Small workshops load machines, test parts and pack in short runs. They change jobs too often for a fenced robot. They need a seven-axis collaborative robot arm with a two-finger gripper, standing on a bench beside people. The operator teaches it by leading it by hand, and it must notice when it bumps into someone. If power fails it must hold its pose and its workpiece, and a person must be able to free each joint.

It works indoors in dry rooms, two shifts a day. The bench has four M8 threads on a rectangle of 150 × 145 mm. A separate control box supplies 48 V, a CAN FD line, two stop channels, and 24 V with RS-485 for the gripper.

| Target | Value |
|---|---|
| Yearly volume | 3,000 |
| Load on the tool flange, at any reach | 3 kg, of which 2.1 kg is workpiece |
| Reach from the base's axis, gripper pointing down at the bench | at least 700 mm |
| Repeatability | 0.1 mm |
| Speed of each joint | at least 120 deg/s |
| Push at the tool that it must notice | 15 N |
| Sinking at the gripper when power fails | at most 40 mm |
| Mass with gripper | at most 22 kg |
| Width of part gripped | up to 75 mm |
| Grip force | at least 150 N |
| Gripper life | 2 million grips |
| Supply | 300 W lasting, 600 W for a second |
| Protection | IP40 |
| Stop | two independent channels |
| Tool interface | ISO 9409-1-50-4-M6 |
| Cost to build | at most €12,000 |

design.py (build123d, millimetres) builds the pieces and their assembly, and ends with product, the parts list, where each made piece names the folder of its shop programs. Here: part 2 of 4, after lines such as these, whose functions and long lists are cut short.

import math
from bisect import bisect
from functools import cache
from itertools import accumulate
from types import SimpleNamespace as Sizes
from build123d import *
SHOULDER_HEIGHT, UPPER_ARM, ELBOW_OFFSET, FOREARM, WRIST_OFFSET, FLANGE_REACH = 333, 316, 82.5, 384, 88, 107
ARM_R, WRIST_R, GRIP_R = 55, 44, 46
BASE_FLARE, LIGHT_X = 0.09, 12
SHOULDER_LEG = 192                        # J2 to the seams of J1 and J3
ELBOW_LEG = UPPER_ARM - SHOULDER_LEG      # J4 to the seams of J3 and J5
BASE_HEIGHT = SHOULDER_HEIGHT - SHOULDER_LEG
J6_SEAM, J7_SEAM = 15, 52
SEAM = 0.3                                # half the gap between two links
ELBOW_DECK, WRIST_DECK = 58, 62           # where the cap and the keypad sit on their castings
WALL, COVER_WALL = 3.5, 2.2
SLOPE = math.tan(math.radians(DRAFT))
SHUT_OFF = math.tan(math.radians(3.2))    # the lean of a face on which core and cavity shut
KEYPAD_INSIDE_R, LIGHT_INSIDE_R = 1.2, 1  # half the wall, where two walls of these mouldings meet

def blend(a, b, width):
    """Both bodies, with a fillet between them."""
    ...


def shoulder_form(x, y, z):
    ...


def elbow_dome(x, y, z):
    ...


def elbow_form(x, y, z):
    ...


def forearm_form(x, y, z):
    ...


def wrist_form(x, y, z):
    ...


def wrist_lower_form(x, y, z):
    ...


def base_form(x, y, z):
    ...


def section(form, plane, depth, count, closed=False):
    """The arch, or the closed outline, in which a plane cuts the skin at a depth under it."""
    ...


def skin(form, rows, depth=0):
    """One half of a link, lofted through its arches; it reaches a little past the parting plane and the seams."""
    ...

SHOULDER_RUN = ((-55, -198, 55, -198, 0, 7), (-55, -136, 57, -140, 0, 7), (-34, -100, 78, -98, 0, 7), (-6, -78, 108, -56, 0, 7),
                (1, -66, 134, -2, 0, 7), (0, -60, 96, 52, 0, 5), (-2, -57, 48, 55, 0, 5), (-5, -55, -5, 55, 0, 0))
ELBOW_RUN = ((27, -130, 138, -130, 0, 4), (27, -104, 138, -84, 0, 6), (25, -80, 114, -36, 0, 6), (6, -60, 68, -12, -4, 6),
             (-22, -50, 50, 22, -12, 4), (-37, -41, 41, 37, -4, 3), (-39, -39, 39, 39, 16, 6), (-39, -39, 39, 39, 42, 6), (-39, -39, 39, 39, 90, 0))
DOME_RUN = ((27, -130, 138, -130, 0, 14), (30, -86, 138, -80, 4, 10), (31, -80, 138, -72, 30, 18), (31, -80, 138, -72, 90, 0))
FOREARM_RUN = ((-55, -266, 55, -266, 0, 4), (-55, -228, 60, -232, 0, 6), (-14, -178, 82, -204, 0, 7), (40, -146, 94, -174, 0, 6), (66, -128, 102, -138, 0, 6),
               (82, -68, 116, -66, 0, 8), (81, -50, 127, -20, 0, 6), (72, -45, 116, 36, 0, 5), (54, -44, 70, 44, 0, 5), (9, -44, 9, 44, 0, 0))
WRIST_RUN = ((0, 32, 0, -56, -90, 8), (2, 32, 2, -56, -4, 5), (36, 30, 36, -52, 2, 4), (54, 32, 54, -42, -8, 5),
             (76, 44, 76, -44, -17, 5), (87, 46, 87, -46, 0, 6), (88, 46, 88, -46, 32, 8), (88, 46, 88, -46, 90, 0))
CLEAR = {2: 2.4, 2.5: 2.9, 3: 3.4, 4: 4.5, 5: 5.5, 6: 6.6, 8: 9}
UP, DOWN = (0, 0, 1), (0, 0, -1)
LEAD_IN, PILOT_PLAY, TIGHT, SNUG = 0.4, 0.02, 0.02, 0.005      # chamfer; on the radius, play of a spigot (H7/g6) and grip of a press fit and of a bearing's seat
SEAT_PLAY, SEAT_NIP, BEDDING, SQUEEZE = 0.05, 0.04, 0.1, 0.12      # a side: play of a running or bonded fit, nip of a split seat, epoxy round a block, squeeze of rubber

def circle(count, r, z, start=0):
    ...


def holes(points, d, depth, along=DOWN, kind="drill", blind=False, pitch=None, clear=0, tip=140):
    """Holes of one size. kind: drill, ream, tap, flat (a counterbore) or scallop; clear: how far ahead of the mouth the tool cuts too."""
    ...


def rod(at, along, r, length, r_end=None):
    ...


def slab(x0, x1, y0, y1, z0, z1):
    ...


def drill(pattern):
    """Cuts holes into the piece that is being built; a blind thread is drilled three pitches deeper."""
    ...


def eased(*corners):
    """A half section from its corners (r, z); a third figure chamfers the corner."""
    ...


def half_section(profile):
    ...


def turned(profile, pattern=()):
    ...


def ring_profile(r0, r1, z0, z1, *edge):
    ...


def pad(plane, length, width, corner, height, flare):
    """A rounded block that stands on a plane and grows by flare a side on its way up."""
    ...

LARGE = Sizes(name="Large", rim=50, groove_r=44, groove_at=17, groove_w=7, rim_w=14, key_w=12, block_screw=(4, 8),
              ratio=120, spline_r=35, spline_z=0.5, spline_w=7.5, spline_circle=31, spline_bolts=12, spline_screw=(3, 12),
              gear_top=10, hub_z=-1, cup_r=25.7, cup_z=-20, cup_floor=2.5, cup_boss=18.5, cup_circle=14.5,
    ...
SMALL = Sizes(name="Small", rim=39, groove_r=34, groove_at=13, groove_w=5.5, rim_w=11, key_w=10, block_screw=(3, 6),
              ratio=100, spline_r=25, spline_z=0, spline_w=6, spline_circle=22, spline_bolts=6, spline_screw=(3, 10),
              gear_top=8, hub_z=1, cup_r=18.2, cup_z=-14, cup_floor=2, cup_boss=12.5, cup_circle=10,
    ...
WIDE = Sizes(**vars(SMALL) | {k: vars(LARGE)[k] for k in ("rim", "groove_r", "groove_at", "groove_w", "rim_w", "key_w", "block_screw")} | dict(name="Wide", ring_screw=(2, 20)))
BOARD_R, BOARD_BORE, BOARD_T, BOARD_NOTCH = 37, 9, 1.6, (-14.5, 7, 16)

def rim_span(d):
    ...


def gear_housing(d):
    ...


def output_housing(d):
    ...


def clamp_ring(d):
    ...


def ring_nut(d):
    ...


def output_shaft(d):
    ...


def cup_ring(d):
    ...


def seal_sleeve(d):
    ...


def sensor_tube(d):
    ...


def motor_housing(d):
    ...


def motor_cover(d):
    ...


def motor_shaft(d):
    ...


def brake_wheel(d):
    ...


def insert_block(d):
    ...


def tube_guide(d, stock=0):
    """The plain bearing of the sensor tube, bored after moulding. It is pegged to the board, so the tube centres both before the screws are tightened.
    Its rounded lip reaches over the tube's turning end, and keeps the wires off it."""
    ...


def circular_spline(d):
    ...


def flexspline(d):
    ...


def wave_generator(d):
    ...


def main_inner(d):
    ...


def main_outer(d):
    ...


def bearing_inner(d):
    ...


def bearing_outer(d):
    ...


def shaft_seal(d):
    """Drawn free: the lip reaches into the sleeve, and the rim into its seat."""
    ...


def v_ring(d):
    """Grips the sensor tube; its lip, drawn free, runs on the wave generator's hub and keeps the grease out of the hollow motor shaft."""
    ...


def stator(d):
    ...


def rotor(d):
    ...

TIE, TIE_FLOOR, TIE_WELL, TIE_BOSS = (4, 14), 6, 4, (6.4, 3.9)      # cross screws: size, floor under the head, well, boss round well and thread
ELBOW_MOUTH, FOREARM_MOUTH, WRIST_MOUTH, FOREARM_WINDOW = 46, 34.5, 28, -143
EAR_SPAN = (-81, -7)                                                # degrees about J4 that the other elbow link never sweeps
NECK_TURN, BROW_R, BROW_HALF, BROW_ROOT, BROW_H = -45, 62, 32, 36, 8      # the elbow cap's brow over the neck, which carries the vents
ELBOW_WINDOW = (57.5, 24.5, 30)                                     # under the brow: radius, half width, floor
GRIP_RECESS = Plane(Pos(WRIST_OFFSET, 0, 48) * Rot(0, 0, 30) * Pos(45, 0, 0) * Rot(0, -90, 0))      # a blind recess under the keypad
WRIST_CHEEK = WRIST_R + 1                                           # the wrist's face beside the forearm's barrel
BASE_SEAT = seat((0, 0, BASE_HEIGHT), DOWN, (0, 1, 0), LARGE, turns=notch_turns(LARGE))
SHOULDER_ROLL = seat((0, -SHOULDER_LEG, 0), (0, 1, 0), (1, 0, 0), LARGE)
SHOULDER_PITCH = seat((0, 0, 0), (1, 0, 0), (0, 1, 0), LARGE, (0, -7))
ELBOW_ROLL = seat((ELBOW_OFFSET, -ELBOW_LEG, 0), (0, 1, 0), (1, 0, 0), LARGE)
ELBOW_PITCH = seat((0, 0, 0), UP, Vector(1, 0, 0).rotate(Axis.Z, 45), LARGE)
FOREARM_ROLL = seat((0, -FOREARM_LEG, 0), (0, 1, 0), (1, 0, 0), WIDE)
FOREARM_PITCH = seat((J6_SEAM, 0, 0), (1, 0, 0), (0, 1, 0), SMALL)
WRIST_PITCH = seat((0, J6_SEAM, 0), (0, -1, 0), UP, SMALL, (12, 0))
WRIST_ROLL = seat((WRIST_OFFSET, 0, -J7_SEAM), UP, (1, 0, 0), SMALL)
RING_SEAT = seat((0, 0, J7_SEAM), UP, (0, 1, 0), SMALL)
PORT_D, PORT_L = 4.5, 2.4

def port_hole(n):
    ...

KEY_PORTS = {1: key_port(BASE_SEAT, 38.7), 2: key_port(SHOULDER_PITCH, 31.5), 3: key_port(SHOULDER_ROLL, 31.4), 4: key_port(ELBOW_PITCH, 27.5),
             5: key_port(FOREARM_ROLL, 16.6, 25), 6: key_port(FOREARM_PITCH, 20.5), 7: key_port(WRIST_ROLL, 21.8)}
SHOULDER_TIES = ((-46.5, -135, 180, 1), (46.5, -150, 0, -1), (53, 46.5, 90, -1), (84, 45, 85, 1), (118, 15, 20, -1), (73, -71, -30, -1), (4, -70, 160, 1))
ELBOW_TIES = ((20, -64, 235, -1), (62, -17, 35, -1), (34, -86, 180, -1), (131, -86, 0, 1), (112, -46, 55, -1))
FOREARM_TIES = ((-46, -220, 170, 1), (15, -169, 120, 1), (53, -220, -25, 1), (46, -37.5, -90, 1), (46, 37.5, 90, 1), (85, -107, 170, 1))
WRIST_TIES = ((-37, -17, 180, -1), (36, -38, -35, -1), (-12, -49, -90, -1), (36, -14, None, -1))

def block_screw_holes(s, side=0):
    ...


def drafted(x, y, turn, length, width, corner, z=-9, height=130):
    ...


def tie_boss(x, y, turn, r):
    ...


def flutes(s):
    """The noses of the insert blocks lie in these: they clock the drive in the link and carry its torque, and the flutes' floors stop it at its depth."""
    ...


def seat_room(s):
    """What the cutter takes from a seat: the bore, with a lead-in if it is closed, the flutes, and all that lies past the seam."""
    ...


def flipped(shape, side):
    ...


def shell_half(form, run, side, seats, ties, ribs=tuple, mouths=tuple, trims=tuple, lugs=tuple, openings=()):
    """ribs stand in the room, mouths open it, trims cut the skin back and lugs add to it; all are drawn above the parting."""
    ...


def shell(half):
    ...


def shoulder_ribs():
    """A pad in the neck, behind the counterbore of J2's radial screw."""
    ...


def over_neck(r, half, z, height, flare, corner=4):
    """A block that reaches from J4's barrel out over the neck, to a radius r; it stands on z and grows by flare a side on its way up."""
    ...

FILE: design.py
def elbow_ribs():
    """The closed wall round J4's seat, a post at each end of the back's web, which shuts the corner there, and the deck under the cap."""
    top = ELBOW_DECK - WALL
    wall = turned([(LARGE.rim - 0.2, -9), (ARM_R + 0.8, -9), (ARM_R + 2.4, top + 1), (LARGE.rim - 1.3, top + 1)])
    posts = [Rot(0, 0, turn) * drafted(ARM_R + 3, 5.5 * side, 0, 16, 12, 1, height=top + 10) for turn, side in zip(EAR_SPAN, (-1, 1))]
    return *posts, wall, slab(-80, 70, -70, 80, top, 130)


def elbow_mouths():
    """The opening under the cap, and a groove in the seat behind each post, which cores it out."""
    grooves = [rod(*circle(1, LARGE.rim - 1.5, -2, turn), UP, 4.5, ELBOW_DECK - 10, 3.5) for turn in (EAR_SPAN[0] - 4, EAR_SPAN[1] + 4)]
    return [rod((0, 0, ELBOW_DECK - 5), UP, ELBOW_MOUTH + 0.2, 7, ELBOW_MOUTH - 0.5), *grooves]


def elbow_trims():
    """The deck, and the window in it through which the wires pass over the seat's wall into the neck."""
    return [slab(-80, 80, -80, 80, ELBOW_DECK, 130), over_neck(*ELBOW_WINDOW, 30, 30 * SHUT_OFF)]


def elbow_ears():
    """The flat web that closes the neck beside the other link's barrel."""
    outline = [Pos(0, 0, z) * section(elbow_form, Plane((41, -41, 0), x_dir=(-1, 1, 0)), depth, 60, True) for z, depth in ((-2, 0.7), (TIE_FLOOR + 1, 2))]
    fan = [Wire.make_polygon([(0, 0, z), *(Vector(200, 0, z).rotate(Axis.Z, a) for a in (EAR_SPAN[0] + less, EAR_SPAN[1] - less))]) for z, less in ((-3, 0), (17, 1))]
    return [Solid.make_loft(outline, ruled=True) & rod((0, 0, -3), UP, 97, 20, 95) & Solid.make_loft(fan, ruled=True)]


def cover_edge(y):
    """x of the line along which the forearm's cover meets its castings."""
    return blend(96 + 0.19 * (y + 100), 95 - 0.24 * y, 30)


def past_cover_edge(depth=0):
    edge = [Vector(cover_edge(y) - depth, y, 0) for y in range(-280, 81, 15)]
    outline = Wire([Edge.make_spline(edge), *Wire.make_polygon([edge[-1], (200, 80, 0), (200, -280, 0), edge[0]], close=False).edges()])
    return Solid.extrude(Pos(10 * SHUT_OFF, 0, -10) * Face(outline), Vector(-SHUT_OFF, 0, 1) * 100)


def forearm_ribs(side):
    """The wall under the cover, a screw's boss, and the boss of J5's unlocking port."""
    x, y, _ = KEY_PORTS[5].origin
    return [past_cover_edge(WALL), tie_boss(*FOREARM_TIES[-1][:2], -10, TIE_BOSS[side < 0] + 0.1)] + [tie_boss(x, y, 180, PORT_D / 2 + 1.6)] * (side > 0)


def forearm_mouths():
    """The wires leave the bulb through a window, run under the cover and reach J6's board through the barrel's mouth."""
    return [rod((70, 0, -0.5), (1, 0, 0), FOREARM_MOUTH + 0.3, 50), pad(Plane((86, FOREARM_WINDOW, -2)), 24, 40, 2, 10, -10 * SHUT_OFF)]


def wrist_cheek():
    """Room for the forearm's barrel."""
    lean, draft = (69 * slope for slope in (SHUT_OFF, SLOPE))
    wedge = Wire.make_polygon([(-70, lean, -9), (WRIST_CHEEK - 1.7, lean, -9), (WRIST_CHEEK - 1.7 + draft, 0, 60), (-70, 0, 60)])
    return Pos(0, J6_SEAM - 0.8, 0) * Solid.extrude(Face(wedge), (0, 60, 0))


def wrist_ribs():
    return [drafted(WRIST_CHEEK - 0.5, J6_SEAM + 16.5, 0, 7, 40, 1)]


SHOULDER_FRONT, SHOULDER_REAR = (shell_half(shoulder_form, SHOULDER_RUN, side, (SHOULDER_ROLL, SHOULDER_PITCH), SHOULDER_TIES, shoulder_ribs, openings=port_hole(n)) for side, n in ((1, 2), (-1, 3)))
ELBOW_SHELL = shell_half(elbow_form, ELBOW_RUN, 1, (ELBOW_ROLL, ELBOW_PITCH), ELBOW_TIES, elbow_ribs, elbow_mouths, elbow_trims,
                         lugs=lambda: [over_neck(BROW_R + 1.2, BROW_HALF + 1.2, 12, ELBOW_DECK - 11, -1.2, 5.2)])
ELBOW_BACK = shell_half(elbow_dome, DOME_RUN, -1, (ELBOW_ROLL,), ELBOW_TIES, lugs=elbow_ears,
                        trims=lambda: [rod((0, 0, -9), UP, ARM_R + 0.8, 20, ARM_R + 1.8), slab(0, 150, -200, -ELBOW_LEG - 4, -20, 70)])
FOREARM_FRONT, FOREARM_REAR = (shell_half(forearm_form, FOREARM_RUN, side, (FOREARM_ROLL, FOREARM_PITCH), FOREARM_TIES,
                                          lambda side=side: forearm_ribs(side), forearm_mouths, trims=lambda: [past_cover_edge()]) for side in (1, -1))
WRIST_UPPER = shell_half(wrist_form, WRIST_RUN, 1, (WRIST_PITCH,), WRIST_TIES, lambda: [*wrist_ribs(), slab(40, 140, -50, 50, WRIST_DECK - WALL, 100)],
                         mouths=lambda: [pad(Plane((WRIST_OFFSET, 0, WRIST_DECK - 5)), 2 * WRIST_MOUTH + 0.4, 2 * WRIST_MOUTH + 0.4, 16, 7, -0.7)],
                         trims=lambda: [wrist_cheek(), slab(40, 140, -50, 50, WRIST_DECK, 100)],
                         openings=holes([GRIP_RECESS.origin], 5, 4.5, GRIP_RECESS.z_dir, blind=True, tip=118) + port_hole(7))
WRIST_LOWER = shell_half(wrist_lower_form, WRIST_RUN, -1, (WRIST_PITCH, WRIST_ROLL), WRIST_TIES,
                         lambda: [*wrist_ribs(), Pos(WRIST_OFFSET, 0, 0) * turned([(43.5, 24), (45, 70), (SMALL.rim - 1.8, 70), (SMALL.rim - 0.4, 31)])],
                         trims=lambda: [wrist_cheek(), slab(30, 140, -50, 50, J7_SEAM + 0.3, 100)])
COVER_SCREWS = ((28, 25.5), (-66, -13), (-172, 13))      # y, z
COVER_FLOOR = 2.6


def cover_screw_point(y, z):
    return Vector(cover_edge(y) - abs(z) * SHUT_OFF, y, z)


for forearm in (FOREARM_FRONT, FOREARM_REAR):
    forearm.openings = holes([cover_screw_point(y, z) + (0.5, 0, 0) for y, z in COVER_SCREWS if z * forearm.side > 0], 3, WALL + 1.2, (-1, 0, 0), "tap")
FOREARM_FRONT.openings += port_hole(5) + port_hole(6)


def make_shoulder_front():
    return shell(SHOULDER_FRONT)


def make_shoulder_rear():
    return shell(SHOULDER_REAR)


def make_elbow_shell():
    return shell(ELBOW_SHELL)


def make_elbow_back():
    return shell(ELBOW_BACK)


def make_forearm_front():
    return shell(FOREARM_FRONT)


def make_forearm_rear():
    return shell(FOREARM_REAR)


def make_wrist_upper():
    return shell(WRIST_UPPER)


def make_wrist_lower():
    return shell(WRIST_LOWER)


# ---------------------------------------------------------------- moulded covers
CLIP_W, CLIP_PLAY, CAP_BARB, KEYPAD_BARB = 9, 0.45, 0.8, 0.6


def moulding(outer, room, pins=(), hooks=(), pattern=()):
    with BuildPart() as piece:
        add(outer)
        add([room, *pins], mode=Mode.SUBTRACT)
        for hook in hooks:
            add(hook)
        drill(pattern)
    return piece.part


def clip(mouth, deck, height, barb):
    """A springy finger that hangs from a cover through a casting's mouth. Its barb under the deck slopes both ways, so that a pull frees it"""
    drop = WALL + 1.5 + 4 * barb
    root, face, low, catch = mouth + 2 * barb - 0.5, mouth - CLIP_PLAY, deck - drop, deck - WALL - 0.05
    with BuildPart() as finger:
        with BuildSketch(Plane.XZ):
            Polygon((face - 1.3, low), (face - 0.2, low), (mouth + barb, catch - barb - 0.4), (mouth + barb, catch - barb), (face, catch + CLIP_PLAY), (face, deck),
                    (root, deck), (root + 0.01 * height, deck + height), (face - 1.4 - 0.01 * height, deck + height), align=None)
        extrude(amount=CLIP_W, both=True)
        add(pad(Plane((mouth, 0, low)), 12, CLIP_W, 1, drop + height, 0.015 * (drop + height)), mode=Mode.INTERSECT)
    return finger.part


CAP_FACE, CAP_DIMPLE = 110, (-24, 0)


def elbow_cap_bodies():
    outer = skin(elbow_form, ELBOW_RUN).fuse(over_neck(BROW_R, BROW_HALF, ELBOW_DECK - 1, BROW_H + 1, -0.6)) & slab(-80, 80, -80, 80, ELBOW_DECK, CAP_FACE)
    hollow = over_neck(BROW_R - COVER_WALL, BROW_HALF - COVER_WALL, ELBOW_DECK - 2, BROW_H + 2 - COVER_WALL, -0.5, 2)
    room = skin(elbow_form, ELBOW_RUN, COVER_WALL).fuse(hollow) & slab(-80, 80, -80, 80, ELBOW_DECK - 1, CAP_FACE - COVER_WALL)
    fingers = [Rot(0, 0, turn) * clip(ELBOW_MOUTH, ELBOW_DECK, 40, CAP_BARB) for turn in (0, 90, 180, 270)]
    dimple = rod((*CAP_DIMPLE, CAP_FACE - 1), UP, 3.7, 5, 4.7)
    return outer, room.cut(*fingers), [dimple], [finger & slab(-80, 80, -80, 80, 0, ELBOW_DECK) for finger in fingers]


VENT_PITCH, VENT_W, VENT_H, VENT_SLIT = 18, 12, 3.5, 0.9


def elbow_cap_vents():
    """Three recesses in the cap's brow. The slit at the foot of each stays under the 1 mm of IP40."""
    wall = BROW_R - COVER_WALL / 2
    recess = pad(Plane((wall + 5, 0, ELBOW_DECK - 1)), 10, VENT_W, 1, VENT_H + 1, -0.3)
    vent = recess.fuse(pad(Plane((wall, 0, ELBOW_DECK - 1)), 10, VENT_W - 2.5, 1, VENT_SLIT + 1, -0.1))
    return [Rot(0, 0, NECK_TURN + k * VENT_PITCH) * vent for k in (-1, 0, 1)]


def make_elbow_cap():
    outer, room, pins, hooks = elbow_cap_bodies()
    return moulding(outer, room, pins + elbow_cap_vents(), hooks, port_hole(4))


def both_sides(body):
    upper = body & slab(-300, 300, -300, 300, 0, 100)
    return upper.fuse(upper.mirror(Plane.XY))


def forearm_cover_bodies():
    outer = both_sides(skin(forearm_form, FOREARM_RUN) & past_cover_edge())
    room = both_sides(skin(forearm_form, FOREARM_RUN, COVER_WALL) & past_cover_edge(0.5))
    points = [cover_screw_point(y, z) for y, z in COVER_SCREWS]
    bosses = [rod(p - (3, 0, 0), (1, 0, 0), 4.5, 50, 5.4) for p in points]
    wells = [Plane(p, z_dir=(1, 0, 0)) * turned([(0, -1.5), (1.7, -1.5), (1.8, COVER_FLOOR), (3.1, COVER_FLOOR), (3.6, 46), (0, 46)]) for p in points]
    return outer, room.cut(*bosses), wells, []


def make_forearm_cover():
    return moulding(*forearm_cover_bodies())


# The keypad; z = 0 is the wrist's deck.
KEYPAD_W, KEYPAD_CORNER, KEYPAD_SKIRT, KEYPAD_H, KEYPAD_SLOPE = 69, 21, 4, 12, 5
KEYPAD_BOARD, KEYPAD_BOARD_Z = (51, 50, 14), 5.5
KEYPAD_SCREWS = ((-19.5, 13), (13, -19.5), (-18.5, -14))
KEYS = ((0, 0, 28, 28), (20, 7, 6, 11), (20, -7, 6, 11), (0, 20, 14, 6))      # x, y, length, width: the four-way pad and three keys
KEY_SWITCHES = ((0, 0), (9.5, 0), (0, 9.5), (-9.5, 0), (0, -9.5), *(k[:2] for k in KEYS[1:]))


def keypad_body(depth):
    with BuildPart() as body:
        for z, less in ((-depth / 2, depth), (KEYPAD_SKIRT - depth / 3, 0.3 + depth), (KEYPAD_H - depth, KEYPAD_SLOPE + depth * 0.6)):
            with BuildSketch(Plane.XY.offset(z)):
                RectangleRounded(KEYPAD_W - 2 * less, KEYPAD_W - 2 * less, KEYPAD_CORNER - less)
        loft(ruled=True)
        if depth:
            fillet(body.faces().sort_by(Axis.Z)[-1].edges(), KEYPAD_INSIDE_R)
    return body.part


def keypad_frame_bodies():
    fingers = [Rot(0, 0, turn) * clip(WRIST_MOUTH, 0, KEYPAD_H, KEYPAD_BARB) for turn in (90, 270)]
    bosses = [Pos(x, y, KEYPAD_BOARD_Z) * turned([(0.88, 0), (2.2, 0), (2.3, 6), (0, 6), (0, 5.4), (0.81, 5.4)]) for x, y in KEYPAD_SCREWS]
    windows = [pad(Plane((x, y, KEYPAD_H - COVER_WALL)), length + 0.5, width + 0.5, 2.2, 4, 0.1) for x, y, length, width in KEYS]
    return keypad_body(0), keypad_body(COVER_WALL).cut(*fingers, *bosses), windows, [finger & slab(-50, 50, -50, 50, -20, 0) for finger in fingers]


def make_keypad_frame():
    return moulding(*keypad_frame_bodies())


def make_key_mat():
    top, (length, width, corner) = KEYPAD_H - COVER_WALL, KEYPAD_BOARD
    with BuildPart() as mat:
        with BuildSketch(Plane.XY.offset(KEYPAD_BOARD_Z)):
            RectangleRounded(length, width, corner)
        extrude(amount=top - KEYPAD_BOARD_Z)
        with BuildSketch(Plane.XY.offset(KEYPAD_BOARD_Z)):
            RectangleRounded(length - 2.4, width - 2.4, corner - 1.2)
        extrude(amount=top - 1.2 - KEYPAD_BOARD_Z, mode=Mode.SUBTRACT)
        add([pad(Plane((x, y, top)), key_length, key_width, 2, COVER_WALL + 1, -0.1) for x, y, key_length, key_width in KEYS])
        add(pad(Plane((0, 0, KEYPAD_H - 1)), 10, 10, 0.5, 2, 7), mode=Mode.SUBTRACT)
        add(pad(Plane((0, 0, KEYPAD_H - 1)), 8, 8, 1, 1, -0.2))
        add([rod((x, y, top - 1.2), DOWN, 1.5, 0.6, 1.3) for x, y in KEY_SWITCHES])
        drill(holes([(x, y, top) for x, y in KEYPAD_SCREWS], 4.8, 1.2))
    return mat.part


def make_keypad_board():
    with BuildPart() as board:
        with BuildSketch():
            RectangleRounded(*KEYPAD_BOARD)
        extrude(amount=BOARD_T)
        drill(holes([(x, y, BOARD_T) for x, y in KEYPAD_SCREWS], 2.4, BOARD_T))
    return board.part


# ---------------------------------------------------------------- base
FOOT_T, FOOT = 6, ((72, 30), (58, 90), (-118, 90), (-128, 28))      # half the outline of the foot
FOOT_HOLES = tuple((x, y) for x in (45, -105) for y in (-72.5, 72.5))      # for the table's own M8 screws
PLATE_T, PLATE_Z, PLATE_PLAY, PLATE_ARCS = 1.52, 3.5, 0.5, 40
PLATE_SCREWS = ((42, 42, 45), (42, -42, -45), (-112, 43, 105), (-112, -43, -105))
LIGHT_W, LIGHT_H, LIGHT_Z, LIGHT_Y, LIGHT_DEEP = 11, 70, 50, 64, 7.6
MAIN_SOCKET = Plane((-146, 0, 19), z_dir=(-1, 0, 0))
SIDE_SOCKET = Plane((-66, 49.5, 27), z_dir=(0, 1, 0))
BASE_BOARD, BASE_BOARD_AT, BASE_BOARD_POST = (64, 52), (-80, 0), 6
EARTH_POST = (-84, 36)
BASE_BOARD_HOLES = tuple((x, y) for x in (-28, 28) for y in (-22, 22))
BAND_FOOT, BAND_T, BADGE_Z, BADGE_R, BADGE_T, GLUE_GAP = 106, 1.8, 109, 17.5, 1.5, 0.22


def base_skin(depth=0):
    levels = [-2 - depth / 4 + (BASE_HEIGHT + 6 + depth) * k / 39 for k in range(40)]
    return Solid.make_loft([section(base_form, Plane((-0.2 * (BASE_HEIGHT - z), 0, z), x_dir=(-1, 0, 0)), depth, 72, True) for z in levels])


def light_plane(side):
    return Plane((LIGHT_X, side * LIGHT_Y, LIGHT_Z), x_dir=UP, z_dir=(0, side, 0))


def light_slots():
    return [pad(light_plane(side).offset(-5), LIGHT_H - 0.15, LIGHT_W - 0.15, LIGHT_W / 2 - 0.6, 65, 65 * SLOPE) for side in (1, -1)]


def base_bodies():
    with BuildPart() as outer:
        with BuildSketch(Plane.XY.offset(-1)) as foot:
            Polygon(*((x, -y) for x, y in reversed(FOOT)), *FOOT, align=None)
            fillet(foot.vertices(), 20)
        extrude(foot.sketch, FOOT_T + 1, taper=3)
        add(base_skin())
    room = base_skin(WALL)
    land = BASE_HEIGHT - rim_span(LARGE)[1] - 1
    bosses = [tie_boss(x, y, turn, 2.9) for x, y, turn in PLATE_SCREWS]
    ribs = [turned([(62, land - 13), (62, land + 40), (LARGE.rim - 1.7, land + 40), (LARGE.rim - 0.4, land)]),
            drafted(MAIN_SOCKET.origin.X - 7, 0, 0, 20, 28, 2, PLATE_Z + PLATE_PLAY), drafted(SIDE_SOCKET.origin.X, SIDE_SOCKET.origin.Y + 6.5, 0, 20, 20, 2, 17),
            *(boss & slab(-200, 200, -200, 200, PLATE_Z, 200) for boss in bosses)]
    for rib in ribs:
        room = room.cut(rib)
    return outer.part, room


def base_foot_holes():
    return (holes([(x, y, 0) for x, y in FOOT_HOLES], CLEAR[8], FOOT_T, UP)
            + holes([(x, y, PLATE_Z) for x, y, _ in PLATE_SCREWS], 3, 5.5, UP, "tap", blind=True))


def base_side_holes():
    sockets = ((MAIN_SOCKET, 25, 20), (SIDE_SOCKET, 16, 12))
    return (block_screw_holes(BASE_SEAT) + [h for p, face, _ in sockets for h in holes([p.origin + p.z_dir * 3], face, 3, -p.z_dir, "flat", clear=10)]
            + [h for p, _, thread in sockets for h in holes([p.origin], thread, 7, -p.z_dir, "tap", pitch=1)])


def make_base():
    outer, room = base_bodies()
    with BuildPart() as base:
        add(outer.cut(slab(-200, 200, -200, 200, -20, 0)))
        for tool in (room, *light_slots(), *seat_room(BASE_SEAT)):
            add(tool, mode=Mode.SUBTRACT)
        drill(base_foot_holes() + base_side_holes() + port_hole(1))
    return base.part


def bottom_plate_outline():
    """It follows the base's wall in arcs, so that no probe of 1 mm passes."""
    wall = Pos(0, 0, -PLATE_Z) * section(base_form, Plane((-40, 0, PLATE_Z), x_dir=(-1, 0, 0)), WALL + PLATE_PLAY, 120, True).edge()
    with BuildSketch() as outline:
        with BuildLine():
            for k in range(PLATE_ARCS):
                a, m, b = (wall @ ((k + t) / PLATE_ARCS) for t in (0, 0.5, 1))
                Line(a, b) if ((a + b) / 2 - m).length < 0.03 else ThreePointArc(a, m, b)
        make_face()
        with Locations(*[p[:2] for p in PLATE_SCREWS]):
            Circle(CLEAR[3] / 2, mode=Mode.SUBTRACT)
        with Locations(BASE_BOARD_AT), Locations(*BASE_BOARD_HOLES):
            Circle(2.1, mode=Mode.SUBTRACT)
        with Locations(EARTH_POST):
            Circle(2.1, mode=Mode.SUBTRACT)
    return outline.sketch


def make_bottom_plate():
    with BuildPart() as plate:
        extrude(bottom_plate_outline(), PLATE_T)
    return plate.part


def make_base_board():
    with BuildPart() as board:
        with BuildSketch():
            RectangleRounded(*BASE_BOARD, 3)
        extrude(amount=BOARD_T)
        drill(holes([(x, y, BOARD_T) for x, y in BASE_BOARD_HOLES], 3.2, BOARD_T))
    return board.part


def base_cone(more, z0=70, z1=BASE_HEIGHT - SEAM):
    return Rot(0, 0, 180) * rod((0, 0, z0), UP, ARM_R + more + (BASE_HEIGHT - z0) * BASE_FLARE, z1 - z0, ARM_R + more + (BASE_HEIGHT - z1) * BASE_FLARE)


def make_base_band():
    with BuildPart() as band:
        with BuildSketch(Plane.YZ) as front:
            with Locations((0, BAND_FOOT)):
                Rectangle(140, 50, align=(Align.CENTER, Align.MIN))
            with Locations((0, BADGE_Z)):
                Circle(BADGE_R + 7)
            fillet([v for v in front.vertices() if abs(v.Y - BAND_FOOT) < 0.01 and abs(v.X) < 50], 8)
        extrude(amount=80)
        add(slab(-80, 0, -70, 70, BAND_FOOT, BAND_FOOT + 50))
        add(base_cone(GLUE_GAP + BAND_T), mode=Mode.INTERSECT)
        add(base_cone(GLUE_GAP), mode=Mode.SUBTRACT)
        add(pad(Plane((-ARM_R, 0, BAND_FOOT - 1)), 20, 4, 1.5, 40, -0.7), mode=Mode.SUBTRACT)      # open behind, so that it peels off J1's screws
    return band.part


def make_badge():
    with BuildPart() as badge:
        add(rod((50, 0, BADGE_Z), (1, 0, 0), BADGE_R + 0.5, 20, BADGE_R - 0.5))
        add(base_cone(GLUE_GAP + 0.03 + BAND_T + BADGE_T), mode=Mode.INTERSECT)
        add(base_cone(GLUE_GAP + 0.03 + BAND_T), mode=Mode.SUBTRACT)
    return badge.part


def status_window_bodies():
    lens = pad(Plane.XY, LIGHT_H, LIGHT_W, LIGHT_W / 2 - 0.5, LIGHT_DEEP, LIGHT_DEEP * SLOPE)
    with BuildPart() as room:
        add(pad(Plane.XY, LIGHT_H - 3.4, LIGHT_W - 3.4, LIGHT_W / 2 - 2.2, LIGHT_DEEP - 2, -0.15))
        fillet(room.faces().sort_by(Axis.Z)[-1].edges(), LIGHT_INSIDE_R)
    return lens, room.part


def make_status_window():
    return moulding(*status_window_bodies())


def make_light_board():
    with BuildPart() as board:
        with BuildSketch():
            SlotOverall(LIGHT_H - 1, LIGHT_W - 1)
        extrude(amount=BOARD_T)
    return board.part


def socket(thread, flange, collar, length, behind):
    """A round panel socket; its flange bears on z = 0."""
    return turned([(0, -behind), (thread / 2, -behind), (thread / 2, 0), (flange / 2, 0), (flange / 2, 3.5), (collar / 2, 3.5), (collar / 2, length),
                   (collar / 2 - 1, length), (collar / 2 - 1, 4), (0, 4)])


def make_side_plug():
    return turned(eased((0, 12), (6, 12), (6, 4), (7.5, 4, 0.5), (7.5, 17, 0.5), (6.5, 17), (6.5, 36), (3.5, 48), (0, 48)))


# ---------------------------------------------------------------- link 7: x runs along the side handle, z from J6's level to the flange
RING_R, RING_END, RING_LIP, RING_CIRCLE, FLANGE_T = 43, 97, 33, 37, 5.5
FLANGE_R, FLANGE_CIRCLE, FLANGE_BORE, FLANGE_PIN, HANDLE_TURN = 31.5, 25, 15.75, 6, 45      # ISO 9409-1-50-4-M6
HANDLE_Z, HANDLE_REACH, HANDLE_FLOOR, HANDLE_LEAD = 89, 98, 4, 79
HANDLE_FRAME = Plane((0, 0, HANDLE_Z), x_dir=UP, z_dir=(1, 0, 0))
TOOL_SOCKET = Plane(Rot(0, 0, -125) * Pos(RING_R - 0.8, 0, 84) * Rot(0, 90, 0))
BUTTON, BUTTON_AT, BUTTON_DEEP = (19, 28, 5), (-3, 8, 65), 8


def wrist_ring_profile():
    bore = RING_SEAT.bore
    return eased((bore, J7_SEAM + SEAM, LEAD_IN), (RING_R, J7_SEAM + SEAM, LEAD_IN), (RING_R, RING_END, 0.3), (RING_LIP, RING_END, 0.3), (RING_LIP, RING_END - 6), (bore, RING_END - 6))


def wrist_ring_holes():
    return holes(circle(6, RING_CIRCLE - 0.7, RING_END, 30), 3, 6, kind="tap")


def wrist_ring_side_holes():
    p = TOOL_SOCKET
    return (block_screw_holes(RING_SEAT) + holes([(RING_R, 0, HANDLE_Z - 1)], 4, 4.5, (-1, 0, 0), "tap") + holes([(RING_R, 0, HANDLE_LEAD)], 5, 4.5, (-1, 0, 0))
            + holes([p.origin + p.z_dir * 3], 11, 3, -p.z_dir, "flat") + holes([p.origin], 8, 4, -p.z_dir, "tap", pitch=0.5))


def make_wrist_ring():
    return turned(wrist_ring_profile(), wrist_ring_holes() + flutes(RING_SEAT) + wrist_ring_side_holes())


def tool_flange_profile():
    face, pilot = RING_END + FLANGE_T, RING_LIP - PILOT_PLAY
    return eased((0, RING_END - 1.5), (pilot, RING_END - 1.5, 0.3), (pilot, RING_END), (RING_R, RING_END, 0.3), (RING_R, face, 1), (FLANGE_R, face),
                 (FLANGE_R, FLANGE_REACH, LEAD_IN), (FLANGE_BORE, FLANGE_REACH, LEAD_IN), (FLANGE_BORE, FLANGE_REACH - 6), (0, FLANGE_REACH - 6))

def tool_flange_holes():
    screws = circle(6, RING_CIRCLE - 0.7, RING_END + FLANGE_T, 30)
    return (holes(screws, CLEAR[3], FLANGE_T) + holes(screws, 6, 3.2, kind="flat")
            + holes(circle(4, FLANGE_CIRCLE, FLANGE_REACH), 6, FLANGE_REACH - RING_END + 1.5, kind="tap")
            + holes(circle(1, FLANGE_CIRCLE, FLANGE_REACH, -HANDLE_TURN), FLANGE_PIN, FLANGE_REACH - RING_END + 1.5, kind="ream"))


def make_tool_flange():
    return turned(tool_flange_profile(), tool_flange_holes())


def handle_body(depth):
    """The handle along z, from its saddle on the ring to its round tip."""
    with BuildPart() as body:
        for k in range(20):
            z = 26 + (HANDLE_REACH - 26 - depth) * math.sin(math.radians(4.4 * k)) / math.sin(math.radians(83.6))
            tip = 6 * (1 - math.sqrt(1 - (max(z + depth - HANDLE_REACH + 14, 0) / 14.2) ** 2))
            flare = math.exp((30 - z) / 11)
            top, under = -10 - 0.2 * (HANDLE_REACH - z) - 5 * flare + tip + depth, 16.8 - 0.02 * z - tip - depth
            half = 14.5 - 0.03 * z + 9 * flare - tip - depth * math.hypot(1, 0.8 * flare)
            with BuildSketch(Plane((top / 2 + under / 2, 0, z))):
                RectangleRounded(under - top, 2 * half, 9 - 0.75 * tip - depth)
        loft()
    return body.part


def button_plane(side):
    x, y, z = BUTTON_AT
    return Plane((x, side * y, z), x_dir=(1, 0, 0), z_dir=(0, side, 0))


def button_windows():
    return [pad(button_plane(side), BUTTON[0] + 0.1, BUTTON[1] + 0.1, BUTTON[2], 60, 60 * SLOPE) for side in (1, -1)]


def handle_saddle():
    return rod((-90, 0, 0), (1, 0, 0), RING_R, 180).fuse(slab(-90, 90, -90, 90, -50, 30.5))


def side_handle_bodies():
    floor = RING_R + HANDLE_FLOOR
    well = Pos(-1, 0, 0) * turned([(0, RING_R - 2), (2.2, RING_R - 2), (2.3, floor), (3.8, floor), (4.5, HANDLE_REACH + 2), (0, HANDLE_REACH + 2)])
    return handle_body(0) - handle_saddle(), handle_body(COVER_WALL) - rod((-1, 0, 20), UP, 5.1, 80, 6.1), [well], []


def make_side_handle():
    outer, room, wells, _ = side_handle_bodies()
    return moulding(outer, room, wells + button_windows())


def make_handle_switch():
    with BuildPart() as switch:
        add(pad(Plane.XY, *BUTTON, BUTTON_DEEP, BUTTON_DEEP * SLOPE))
        chamfer(switch.faces().sort_by(Axis.Z)[-1].edges(), 1)
    return switch.part


STRAP_W, STRAP_T, STRAP_LOOP = 12, 1.5, 4
UPPER_STRAP, FOREARM_STRAP = ((0, -160, 0), (ARM_R + 6, 0, 0), (0, 1, 0.15)), ((92, -92, 0), (0, 0, 41), (0, 1, 0))      # the middle, from there to the cables, their way


def strap(form, middle, loop, along):
    planes = [Plane(Vector(middle) + (0, way * STRAP_W / 2, 0), x_dir=UP, z_dir=(0, 1, 0)) for way in (-1, 1)]
    cables = Plane(Vector(middle) + loop, z_dir=along)
    with BuildPart() as band:
        add(Solid.make_loft([section(form, p, -0.15 - STRAP_T, 32, True) for p in planes]))
        add(cables * rod((0, 0, -4), UP, STRAP_LOOP + STRAP_T, 8))
        add(Solid.make_loft([section(form, p, -0.15, 32, True) for p in planes]), mode=Mode.SUBTRACT)
        add(cables * rod((0, 0, -STRAP_W), UP, STRAP_LOOP, 2 * STRAP_W), mode=Mode.SUBTRACT)
    return band.part


CLIP_SEAT = Pos(0, -178, 0) * Rot(0, 36, 0)      # behind the shoulder
CLIP_EYE = CLIP_SEAT * Pos(0, 0, ARM_R + 7) * Rot(0, 0, -60) * Rot(0, 90, 0)


def make_cable_clip():
    with BuildPart() as holder:
        add(CLIP_SEAT * slab(-9, 9, -9, 9, ARM_R - 2, ARM_R + 2))
        add(CLIP_EYE * rod((0, 0, -4), UP, STRAP_LOOP + STRAP_T, 8))
        add([CLIP_EYE * rod((0, 0, -5), UP, STRAP_LOOP, 10), rod((0, -SHOULDER_LEG, 0), (0, 1, 0), ARM_R + 0.1, 40)], mode=Mode.SUBTRACT)
    return holder.part


# ---------------------------------------------------------------- gripper
# z = 0 is the face between coupling and gripper, and the fingers close along x.
# The palm, its cap and the tip carrier are drawn lying down, with y along the tool's axis.
GRIPPER_R, GRIPPER_ROOM, COUPLING_T, COUPLING_FLOOR, HOUSING_H, HOUSING_ROOF = 37.5, 27.5, 25, 7, 30, 5
PALM_TOP, PALM_HALF, PALM_FLOOR, PALM_BORE, CAP_T, CAP_HALF = 76, 14.3, 33, 8.5, 6, 24
PALM_HIP, GEAR_ROOM, PALM_SILL = (36.5, 60), 28.8, 49.1      # the closed room of the gear, half its length; the sills under the cranks
OPEN_STOP, WING_T = (123.75, 14, 20), 12.2      # the face on which a sector stops when the fingers are open: angle about the crank's pin, from, to
CRANK_PIN, INNER_PIN, CRANK_L, COUPLER_L, CRANK_TURN, DRIVE_PIN, HEEL = Vector(30.6, 55), Vector(13.2, 61), 31.5, 48, -7, 14, 6
KNUCKLE_PIN, FINGER_SPAN = CRANK_PIN + Vector(CRANK_L, 0).rotate(Axis.Z, CRANK_TURN), Vector(CRANK_L, COUPLER_L).rotate(Axis.Z, CRANK_TURN)
TIP_PIN, HEEL_PIN, INNER_L = INNER_PIN + FINGER_SPAN, CRANK_PIN + FINGER_SPAN, FINGER_SPAN.length
PIVOT, RUNNING, EYE, TONGUE, FORK, FINGER_W, INNER_W, INNER_FORK = 4, 4.03, 5, 12, 12.4, 22, 39, 23      # the inner fork has room for the spring beside the carrier
PIVOT_BUSH, PIVOT_BUSH_L = 5.5, 4      # a dry pivot runs in two sleeve bearings 4 x 5.5 x 4 (ISO 3547), each in an H7 seat
OPENING, PAD_T, TIP_FOOT, TIP_TOP, TIP_BACK, TIP_SCREWS = 85, 2, 114, 154, 50, (121, 131)
SECTOR_TEETH, SECTOR_T, SECTOR_CUT, WORM_R, WORM_SPAN, BACKLASH = 48, 6, 9, 6.6, (48, 64), 0.26      # module 1
HOB_BACKLASH = 0.04      # before the teeth are run in
SECTOR_FACE, SECTOR_STEP, ROOT_FILLET = 10, 12, 0.38      # the toothed rim is wider than the hub, from a step this far ahead of the pivot
TOOTH_EXTRA = 0.2      # the bronze teeth are this much thicker than half a pitch, and the steel worm's thread as much thinner
WORM_ANGLE = math.degrees(math.atan(0.5 / WORM_R))
CLOSING = math.degrees(math.atan2(FINGER_SPAN.X, FINGER_SPAN.Y) - math.asin((FINGER_SPAN.X - OPENING / 2) / FINGER_SPAN.length))
CURL, CAP_PILOT, CAP_SEAT = 20, 2, (9 - 2 * SNUG, 4)      # the seat takes a bearing 684
MOTOR_SHAFT, THRUST, THRUST_WASHER, END_PLAY = 6, (7, 5), 1.4, 0.06      # thrust bearings F6-14M at both ends of the worm: radius, height
GRIPPER_SCREWS = [p for turn in (60, 120) for p in circle(2, 32.3, 0, turn)]
PALM_SCREWS = [(x, y) for x in (-21, 21) for y in (-10, 10)]
CAP_SCREWS = [(x, y) for x in (-11, 11) for y in (-10.2, 10.2)]
GRIPPER_POSTS, GRIPPER_BOARD_R, GEAR_MOTOR = ((0, 22), (0, -22)), 26, (16, 32, 12)      # motor: radius, length, screw circle
BOARD_TURN, GRIPPER_POST_H = 25, 35      # the board hangs behind the motor, in the coupling
LAMP_TURN = 100
LAMP = Plane(Rot(0, 0, LAMP_TURN) * Pos(GRIPPER_R, 0, 4) * Rot(0, 90, 0))
POWER_SOCKET = Plane(Pos(GRIPPER_R - 0.6, 0, -12) * Rot(0, 90, 0))
DATA_SOCKET = Plane(Rot(0, 0, -90) * Pos(GRIPPER_R - 0.6, 0, 18) * Rot(0, 90, 0))
INNER_WAY, INNER_WEB = FINGER_SPAN.normalized(), (29, 44)
SPRING_EYE = TIP_PIN + (HEEL_PIN - TIP_PIN).normalized() * 8


def socket_holes(p):
    return holes([p.origin + p.z_dir * 3], 11, 3, -p.z_dir, "flat") + holes([p.origin], 8, 11, -p.z_dir, "tap", pitch=0.5)


def coupling_profile():
    pilot = FLANGE_BORE - SEAT_PLAY
    return eased((10, -COUPLING_T - 3), (pilot, -COUPLING_T - 3, LEAD_IN), (pilot, -COUPLING_T), (GRIPPER_R, -COUPLING_T, 0.8), (GRIPPER_R, 0, 0.3),
                 (GRIPPER_ROOM, 0, 0.3), (GRIPPER_ROOM, COUPLING_FLOOR - COUPLING_T), (10, COUPLING_FLOOR - COUPLING_T))


def coupling_holes():
    floor = COUPLING_FLOOR - COUPLING_T
    return (holes(circle(4, FLANGE_CIRCLE, 0, 45), 10.6, -floor, kind="flat") + holes(circle(4, FLANGE_CIRCLE, floor, 45), CLEAR[6], COUPLING_FLOOR)
            + holes(GRIPPER_SCREWS, 5, 10, kind="tap", blind=True))


def coupling_pin_hole():
    return holes([(0, FLANGE_CIRCLE, -COUPLING_T)], FLANGE_PIN - TIGHT, COUPLING_FLOOR - 1.5, UP, "flat")


def make_coupling():
    return turned(coupling_profile(), coupling_holes() + coupling_pin_hole() + socket_holes(POWER_SOCKET))


def gripper_housing_profile():
    roof, pilot = HOUSING_H - HOUSING_ROOF, GRIPPER_ROOM - PILOT_PLAY
    return eased((pilot - 1, -2), (pilot, -2, 0.3), (pilot, 0), (GRIPPER_R, 0, 0.3), (GRIPPER_R, roof), (GRIPPER_R - 0.6, roof), (GRIPPER_R - 0.6, HOUSING_H, 2), (PALM_BORE - PILOT_PLAY, HOUSING_H),
                 (PALM_BORE - PILOT_PLAY, HOUSING_H + 2, 0.3), (MOTOR_SHAFT / 2 + 0.25, HOUSING_H + 2), (MOTOR_SHAFT / 2 + 0.25, roof), (pilot - 1, roof))


def motor_pilot_hole():
    return holes([(0, 0, HOUSING_H - HOUSING_ROOF)], 12, 2.3, UP, "flat")


def gripper_housing_holes():
    roof, top = HOUSING_H - HOUSING_ROOF, Vector(0, 0, HOUSING_H)
    bolts, motor = [p + top for p in GRIPPER_SCREWS], circle(4, GEAR_MOTOR[2], HOUSING_H, 45)
    return (holes([p + p.normalized() * 2 + top for p in GRIPPER_SCREWS], 13, 8, kind="scallop") + holes([p - (0, 0, 8) for p in bolts], CLEAR[5], HOUSING_H - 8) + holes(motor, CLEAR[2.5], HOUSING_ROOF) + holes(motor, 5, 2.7, kind="flat")
            + holes([top + p for p in PALM_SCREWS], CLEAR[3], HOUSING_ROOF) + holes([top + Vector(p).rotate(Axis.Z, BOARD_TURN) for p in GRIPPER_POSTS], 2.5, HOUSING_H - roof, kind="tap"))


def gripper_housing_side_holes():
    return holes([LAMP.origin], 3.1, 12, -LAMP.z_dir) + socket_holes(DATA_SOCKET)


def make_gripper_housing():
    return turned(gripper_housing_profile(), motor_pilot_hole() + gripper_housing_holes() + gripper_housing_side_holes())


def pivot_holes(points, d, width):
    return holes([Vector(p.X, p.Y, width / 2) for p in points], d, width, kind="ream")


def both_ways(*points):
    return [Vector(side * p.X, p.Y) for p in points for side in (1, -1)]


def bar(a, b, r):
    SlotCenterPoint((a + b) / 2, b, 2 * r)


def palm_outline():
    with BuildSketch() as outline:
        half = ((31, HOUSING_H), (PALM_HIP[0], 46), PALM_HIP, (CAP_HALF, PALM_TOP))
        Polygon(*half, *((-x, y) for x, y in reversed(half)), align=None)
        fillet([v for v in outline.vertices() if abs(v.X) > 35], 6)
    return outline.sketch


def palm_holes():
    return (pivot_holes(both_ways(CRANK_PIN, INNER_PIN), PIVOT - TIGHT, 2 * PALM_HALF)
            + holes([(0, HOUSING_H, 0)], 2 * PALM_BORE, PALM_TOP - HOUSING_H, (0, 1, 0), "ream")
            + holes([(x, HOUSING_H, z) for x, z in PALM_SCREWS], 3, 6, (0, 1, 0), "tap", blind=True)
            + holes([(x, PALM_TOP, z) for x, z in CAP_SCREWS], 2.5, 5.5, (0, -1, 0), "tap", blind=True))


def make_palm():
    """Its pocket and the cap's wings shut the gear in, with 5 g of synthetic worm gear grease (NLGI 1)."""
    with BuildPart() as palm:
        extrude(palm_outline(), PALM_HALF, both=True)
        add(slab(-40, 40, PALM_SILL, PALM_TOP, -FORK / 2, FORK / 2), mode=Mode.SUBTRACT)
        with BuildSketch(Plane.XZ.offset(-PALM_TOP)):
            RectangleRounded(2 * GEAR_ROOM, FORK, EYE)
        extrude(amount=PALM_TOP - PALM_FLOOR, mode=Mode.SUBTRACT)
        drill(palm_holes())
    return palm.part


def polar(r, angle, about=(0, 0)):
    return tuple(Vector(about) + Vector(r, 0).rotate(Axis.Z, angle))[:2]


WING_ROOT = polar(OPEN_STOP[2], OPEN_STOP[0], CRANK_PIN)


def palm_cap_outline():
    """The cap lies like the palm. Each wing reaches down the palm's slot to a crank's hub, and its inner face is the sector's stop."""
    (angle, near, _), slope = OPEN_STOP, (PALM_HIP[0] - CAP_HALF) / (PALM_TOP - PALM_HIP[1])
    flank = lambda y: (CAP_HALF + slope * (PALM_TOP - y), y)
    corner = polar((PALM_TOP - CAP_PILOT - CRANK_PIN.Y) / math.sin(math.radians(angle)), angle, CRANK_PIN)
    half = (corner, polar(near, angle, CRANK_PIN), polar(EYE + 0.4, angle - 10, CRANK_PIN), flank(PALM_HIP[1] + 4), flank(PALM_TOP + CAP_T))
    with BuildSketch() as outline:
        Polygon(*half, *((-x, y) for x, y in reversed(half)), align=None)
        fillet([v for v in outline.vertices() if abs(v.Y - corner[1]) < 0.01 or v.Y > PALM_TOP], EYE)
    return outline.sketch


def palm_cap_holes():
    up = (0, 1, 0)
    return (holes([(x, PALM_TOP, z) for x, z in CAP_SCREWS], CLEAR[2.5], CAP_T, up) + holes([(x, PALM_TOP + CAP_T, z) for x, z in CAP_SCREWS], 5, 2.7, (0, -1, 0), "flat")
            + holes([(0, PALM_TOP - CAP_PILOT, 0)], 7, 5, up, "flat"))


def make_palm_cap():
    with BuildPart() as cap:
        extrude(palm_cap_outline(), PALM_HALF, both=True)
        add([flipped(slab(-40, 40, 0, PALM_TOP, WING_T / 2, 20), side) for side in (1, -1)], mode=Mode.SUBTRACT)
        add(slab(-WING_ROOT[0], WING_ROOT[0], 0, PALM_TOP, -20, 20), mode=Mode.SUBTRACT)
        add(rod((0, PALM_TOP, 0), (0, -1, 0), PALM_BORE - PILOT_PLAY, CAP_PILOT))
        drill(holes([(0, PALM_TOP - CAP_PILOT, 0)], *CAP_SEAT, (0, 1, 0)))
        drill(palm_cap_holes())
    return cap.part


# The three links lie along x from their first pin. A fork is a slot in one end: its floor, the way it opens, its width.
CRANK_FORKS = ((19, -1, SECTOR_T + 0.1),)
COUPLER_FORKS = ((HEEL, -1, FORK), (COUPLER_L - 13, 1, FORK))
INNER_FORKS = ((INNER_WEB[0], -1, 2 * PALM_HALF + 0.4), (INNER_WEB[1], 1, INNER_FORK))


def pins_along(*xs):
    return [Vector(x, 0) for x in xs]


def flat_link(outline, width, pattern, forks=()):
    with BuildPart() as link:
        extrude(outline, width / 2, both=True)
        for floor, opens, slot in forks:
            with Locations((floor + opens * 25, 0)):
                Box(50, 30, slot, mode=Mode.SUBTRACT)
        drill(pattern)
    return link.part


def crank_outline():
    """A bar with a heel on which the coupler's fork stops."""
    with BuildSketch() as outline:
        bar(*pins_along(0, CRANK_L), EYE)
        Polygon((CRANK_L, EYE), (CRANK_L - 3, HEEL), (CRANK_L - 6, HEEL), (CRANK_L - 10, EYE), align=None)
    return outline.sketch


def crank_holes():
    """The first pivot lies in the gear's grease, where the sector's bronze hub bears most of its load; the knuckle is bushed."""
    return pivot_holes(pins_along(0), RUNNING, TONGUE) + pivot_holes(pins_along(DRIVE_PIN), PIVOT - TIGHT, TONGUE) + pivot_holes(pins_along(CRANK_L), PIVOT_BUSH, TONGUE)


def make_finger_crank():
    return flat_link(crank_outline(), TONGUE, crank_holes(), CRANK_FORKS)


def coupler_outline():
    with BuildSketch() as outline:
        bar(*pins_along(0, COUPLER_L), EYE + 0.5)
    return outline.sketch


def coupler_holes():
    return pivot_holes(pins_along(0, COUPLER_L), PIVOT - TIGHT, FINGER_W)


def make_finger_coupler():
    return flat_link(coupler_outline(), FINGER_W, coupler_holes(), COUPLER_FORKS)


def inner_link_outline():
    with BuildSketch() as outline:
        bar(*pins_along(0, INNER_L), EYE)
    return outline.sketch


def inner_link_holes():
    return pivot_holes(pins_along(0), PIVOT_BUSH, INNER_W) + pivot_holes(pins_along(INNER_L), PIVOT - TIGHT, INNER_W)


SPRING_WIRE, SPRING_R, SPRING_LEG, SPRING_TOP = 0.7, 3.6, 17, INNER_FORK / 2 - 0.8
SPRING_SIDE = INNER_WAY.rotate(Axis.Z, 90) * SPRING_R


def spring_hole():
    return holes([(INNER_WEB[1], SPRING_R, SPRING_TOP)], 1, 4.5, (-1, 0, 0), blind=True)


def make_inner_link():
    return flat_link(inner_link_outline(), INNER_W, inner_link_holes() + spring_hole(), INNER_FORKS)


def tip_carrier_outline():
    back = Vector(TIP_BACK + 8, TIP_FOOT) - HEEL_PIN
    tangent = HEEL_PIN + back.normalized().rotate(Axis.Z, -math.degrees(math.acos(EYE / back.length))) * EYE
    with BuildSketch() as outline:
        bar(TIP_PIN, HEEL_PIN, EYE)
        Polygon((TIP_BACK, TIP_PIN.Y), (HEEL_PIN.X, HEEL_PIN.Y), (tangent.X, tangent.Y), (TIP_BACK + 8, TIP_FOOT), (TIP_BACK + 8, 138), (TIP_BACK, 138), align=None)
        fillet([v for v in outline.vertices() if 108 < v.Y < 140], 3.5)
    return outline.sketch


def tip_carrier_holes():
    back = [(TIP_BACK + 8, y, 0) for y in TIP_SCREWS]
    return (pivot_holes([TIP_PIN, HEEL_PIN], PIVOT_BUSH, TONGUE) + holes([SPRING_EYE + (0, 0, TONGUE / 2)], 1, 4, blind=True)
            + holes(back, CLEAR[3], 8, (-1, 0, 0)) + holes(back, 6, 3, (-1, 0, 0), "flat"))


def make_tip_carrier():
    return flat_link(tip_carrier_outline(), TONGUE, tip_carrier_holes())


def fingertip_outline():
    with BuildSketch() as outline:
        RectangleRounded(TIP_TOP - TIP_FOOT, FINGER_W, 2)
    return outline.sketch


TIP_T, TIP_MIDDLE = TIP_BACK - OPENING / 2 - PAD_T, (TIP_FOOT + TIP_TOP) / 2


def fingertip_holes():
    return holes([(y - TIP_MIDDLE, 0, TIP_T) for y in TIP_SCREWS], 3, TIP_T, kind="tap")


def make_fingertip():
    with BuildPart() as tip:
        extrude(fingertip_outline(), TIP_T)
        drill(fingertip_holes())
    return tip.part


def make_finger_pad():
    with BuildPart() as rubber:
        extrude(fingertip_outline(), PAD_T)
    return rubber.part


def gap_turns(lag):
    """The second sector's teeth lag by half a pitch, as it meets the worm's other side."""
    return [OPEN_STOP[0] - CRANK_TURN + (k + lag) * 360 / SECTOR_TEETH for k in range(SECTOR_CUT + 1)]


def sector_outline(lag):
    """The blank about its pivot; its upper edge meets the stop."""
    (first, *_, last), root = gap_turns(lag), SECTOR_TEETH / 2 - 1.4
    heel = Vector(polar(OPEN_STOP[2], OPEN_STOP[0] - CRANK_TURN))
    run_out = heel + (Vector(polar(root, first)) - heel) * 4
    with BuildSketch() as outline:
        Circle(SECTOR_TEETH / 2 + 1)
        Polygon((0, 0), (heel.X, heel.Y), (run_out.X, run_out.Y), polar(50, (first + last) / 2), polar(50, last), align=None, mode=Mode.INTERSECT)
        bar(*pins_along(0, DRIVE_PIN), EYE - 0.5)
        fillet([v for v in outline.vertices() if v.X < -1 and math.hypot(v.X, v.Y) < EYE], 4)
    return outline.sketch


def sector_holes():
    return pivot_holes(pins_along(0, DRIVE_PIN), RUNNING, SECTOR_T)


def tooth_gap(z, backlash):
    """The space between two helical involute teeth of module 1, at a height z; at z = 0 it lies about the x axis."""
    r, pressure = SECTOR_TEETH / 2, math.radians(20)
    involute = lambda a: math.tan(a) - a
    half = lambda at: (math.pi / 2 - TOOTH_EXTRA + backlash) / (2 * r) - involute(pressure) + involute(math.acos(r * math.cos(pressure) / at))
    flank = [(at * math.cos(half(at)), at * math.sin(half(at))) for at in (r - 1.25, r, r + 1.2)]
    other = [(x, -y) for x, y in flank]
    gap = Wire([Edge.make_three_point_arc(*other), Edge.make_line(other[2], flank[2]), Edge.make_three_point_arc(*flank[::-1]), Edge.make_line(flank[0], other[0])])
    gap = Face(gap).fillet_2d(ROOT_FILLET, gap.vertices().sort_by(Axis.X)[:2]).outer_wire()
    return Pos(0, 0, z) * Rot(0, 0, math.degrees(z * math.tan(math.radians(WORM_ANGLE)) / r)) * gap


def worm_sector(lag):
    hollow = lambda z: HOB_BACKLASH + (BACKLASH - HOB_BACKLASH) * max(1 - (z / 2) ** 2, 0)
    gap = Solid.make_loft([tooth_gap(z, hollow(z)) for z in (-SECTOR_FACE / 2 - 1, -2, -1, 0, 1, 2, SECTOR_FACE / 2 + 1)], ruled=True)
    with BuildPart() as sector:
        extrude(sector_outline(lag), SECTOR_FACE / 2, both=True)
        add([flipped(slab(-SECTOR_STEP, 30, -30, 30, SECTOR_T / 2, SECTOR_FACE), side) for side in (1, -1)], mode=Mode.SUBTRACT)
        add([Rot(0, 0, turn) * gap for turn in gap_turns(lag)], mode=Mode.SUBTRACT)
        drill(sector_holes())
    return sector.part


WORM_FOOT, WORM_HEAD = HOUSING_H + 2 + THRUST[1] + END_PLAY, PALM_TOP - CAP_PILOT - THRUST[1] - END_PLAY
WORM_SCREW_Z, WORM_FLOOR, WORM_RUN_OUT = 40.5, 44, 3


def worm_profile():
    root, tip, (low, top) = WORM_R - 1.25, WORM_R + 1, WORM_SPAN
    return eased((0, WORM_FLOOR), (MOTOR_SHAFT / 2, WORM_FLOOR), (MOTOR_SHAFT / 2, WORM_FOOT, 0.3), (tip, WORM_FOOT, LEAD_IN), (tip, low - 4), (root - 0.2, low - 4), (root - 0.2, low), (tip, low + WORM_RUN_OUT),
                 (tip, top - WORM_RUN_OUT), (root - 0.2, top), (root - 0.2, WORM_HEAD), (2.99, WORM_HEAD), (2.99, PALM_TOP - 3.5, 0.3), (1.99, PALM_TOP - 3.5), (1.99, PALM_TOP + 2, 0.3), (0, PALM_TOP + 2))


def worm_hole():
    return holes([(WORM_R + 1, 0, WORM_SCREW_Z)], 4, WORM_R - 1, (-1, 0, 0), "tap")


def make_worm():
    flank, start = math.tan(math.radians(20)), CRANK_PIN.Y - 4 * math.pi
    groove = [(WORM_R + out, 0, start + side * (math.pi / 4 + TOOTH_EXTRA / 2 + out * flank)) for out, side in ((-1.25, -1), (1.2, -1), (1.2, 1), (-1.25, 1))]
    turn = Solid.sweep(Face(Wire.make_polygon(groove)), Wire([Edge.make_helix(math.pi, math.pi, WORM_R, (0, 0, start))]), is_frenet=True)
    thread = slab(-10, 10, -10, 10, WORM_SPAN[0] - 1, WORM_SPAN[1] + 1)
    with BuildPart() as worm:
        revolve(half_section(worm_profile()), Axis.Z)
        for k in range(1, 8):
            add((Pos(0, 0, k * math.pi) * turn) & thread, mode=Mode.SUBTRACT)
        drill(worm_hole())
    return worm.part


def make_gripper_board():
    with BuildPart() as board:
        with BuildSketch():
            Circle(GRIPPER_BOARD_R)
        extrude(amount=BOARD_T)
        drill(holes([(x, y, BOARD_T) for x, y in GRIPPER_POSTS], 2.7, BOARD_T))
    return board.part


def make_gripper_motor():
    (r, length, screws), bore = GEAR_MOTOR, MOTOR_SHAFT / 2 + 0.03
    return turned([(0, -length), (r, -length), (r, 0), (5.98, 0), (5.98, 2), (bore, 2), (bore, -6), (0, -6)], holes(circle(4, screws, 0, 45), 2.5, 7))


def make_gripper_motor_shaft():
    with BuildPart() as shaft:
        add(rod((0, 0, -5.95), UP, MOTOR_SHAFT / 2 - 0.01, 24.5))
        add(slab(MOTOR_SHAFT / 2 - 0.5, 4, -3, 3, 12.5, 20), mode=Mode.SUBTRACT)
    return shaft.part


def make_finger_spring():
    """A coil on the tip's pin, with one leg in the inner link's web and one in the carrier."""
    wire, low, eye = SPRING_WIRE / 2, TONGUE / 2 + 0.5, SPRING_EYE - TIP_PIN
    start = eye.normalized().rotate(Axis.Z, 70) * SPRING_R
    with BuildPart() as spring:
        revolve(half_section(ring_profile(SPRING_R - wire - 0.02, SPRING_R + wire + 0.02, low - 0.4, SPRING_TOP + 0.4)), Axis.Z)
        add(rod(SPRING_SIDE + (0, 0, SPRING_TOP), -INNER_WAY, wire, SPRING_LEG))
        add(rod(start + (0, 0, low), eye - start, wire - 0.02, (eye - start).length))
        add(rod(eye + (0, 0, low + wire), DOWN, wire, 3.5))
    return spring.part


PLUG_END = 26


def gripper_plug():
    return turned(eased((0, 8), (4, 8), (4, 3.6), (5, 3.6, 0.3), (5, 11, 0.3), (4.2, 11), (3.2, PLUG_END), (0, PLUG_END)))


# ---------------------------------------------------------------- pieces that come in several sizes
def make_large_gear_housing():
    return gear_housing(LARGE)


def make_large_output_housing():
    return output_housing(LARGE)


def make_small_gear_housing():
    return gear_housing(SMALL)


def make_small_output_housing():
    return output_housing(SMALL)


def make_wide_gear_housing():
    return gear_housing(WIDE)


def make_wide_output_housing():
    return output_housing(WIDE)


def make_large_clamp_ring():
    return clamp_ring(LARGE)


def make_large_ring_nut():
    return ring_nut(LARGE)


def make_large_output_shaft():
    return output_shaft(LARGE)


def make_large_cup_ring():
    return cup_ring(LARGE)


def make_large_seal_sleeve():
    return seal_sleeve(LARGE)


def make_large_sensor_tube():
    return sensor_tube(LARGE)


def make_large_motor_housing():
    return motor_housing(LARGE)


def make_large_motor_cover():
    return motor_cover(LARGE)


def make_large_motor_shaft():
    return motor_shaft(LARGE)


def make_large_brake_wheel():
    return brake_wheel(LARGE)


def make_large_insert_block():
    return insert_block(LARGE)


def make_large_tube_guide():
    return tube_guide(LARGE)


def make_large_circular_spline():
    return circular_spline(LARGE)


def make_large_flexspline():
    return flexspline(LARGE)


def make_large_wave_generator():
    return wave_generator(LARGE)


def make_large_main_bearing_inner_ring():
    return main_inner(LARGE)


def make_large_motor_bearing_inner_ring():
    return bearing_inner(LARGE)


def make_large_main_bearing_outer_ring():
    return main_outer(LARGE)


def make_large_motor_bearing_outer_ring():
    return bearing_outer(LARGE)


def make_large_stator():
    return stator(LARGE)


def make_large_rotor():
    return rotor(LARGE)


def make_large_shaft_seal():
    return shaft_seal(LARGE)


def make_large_v_ring():
    return v_ring(LARGE)
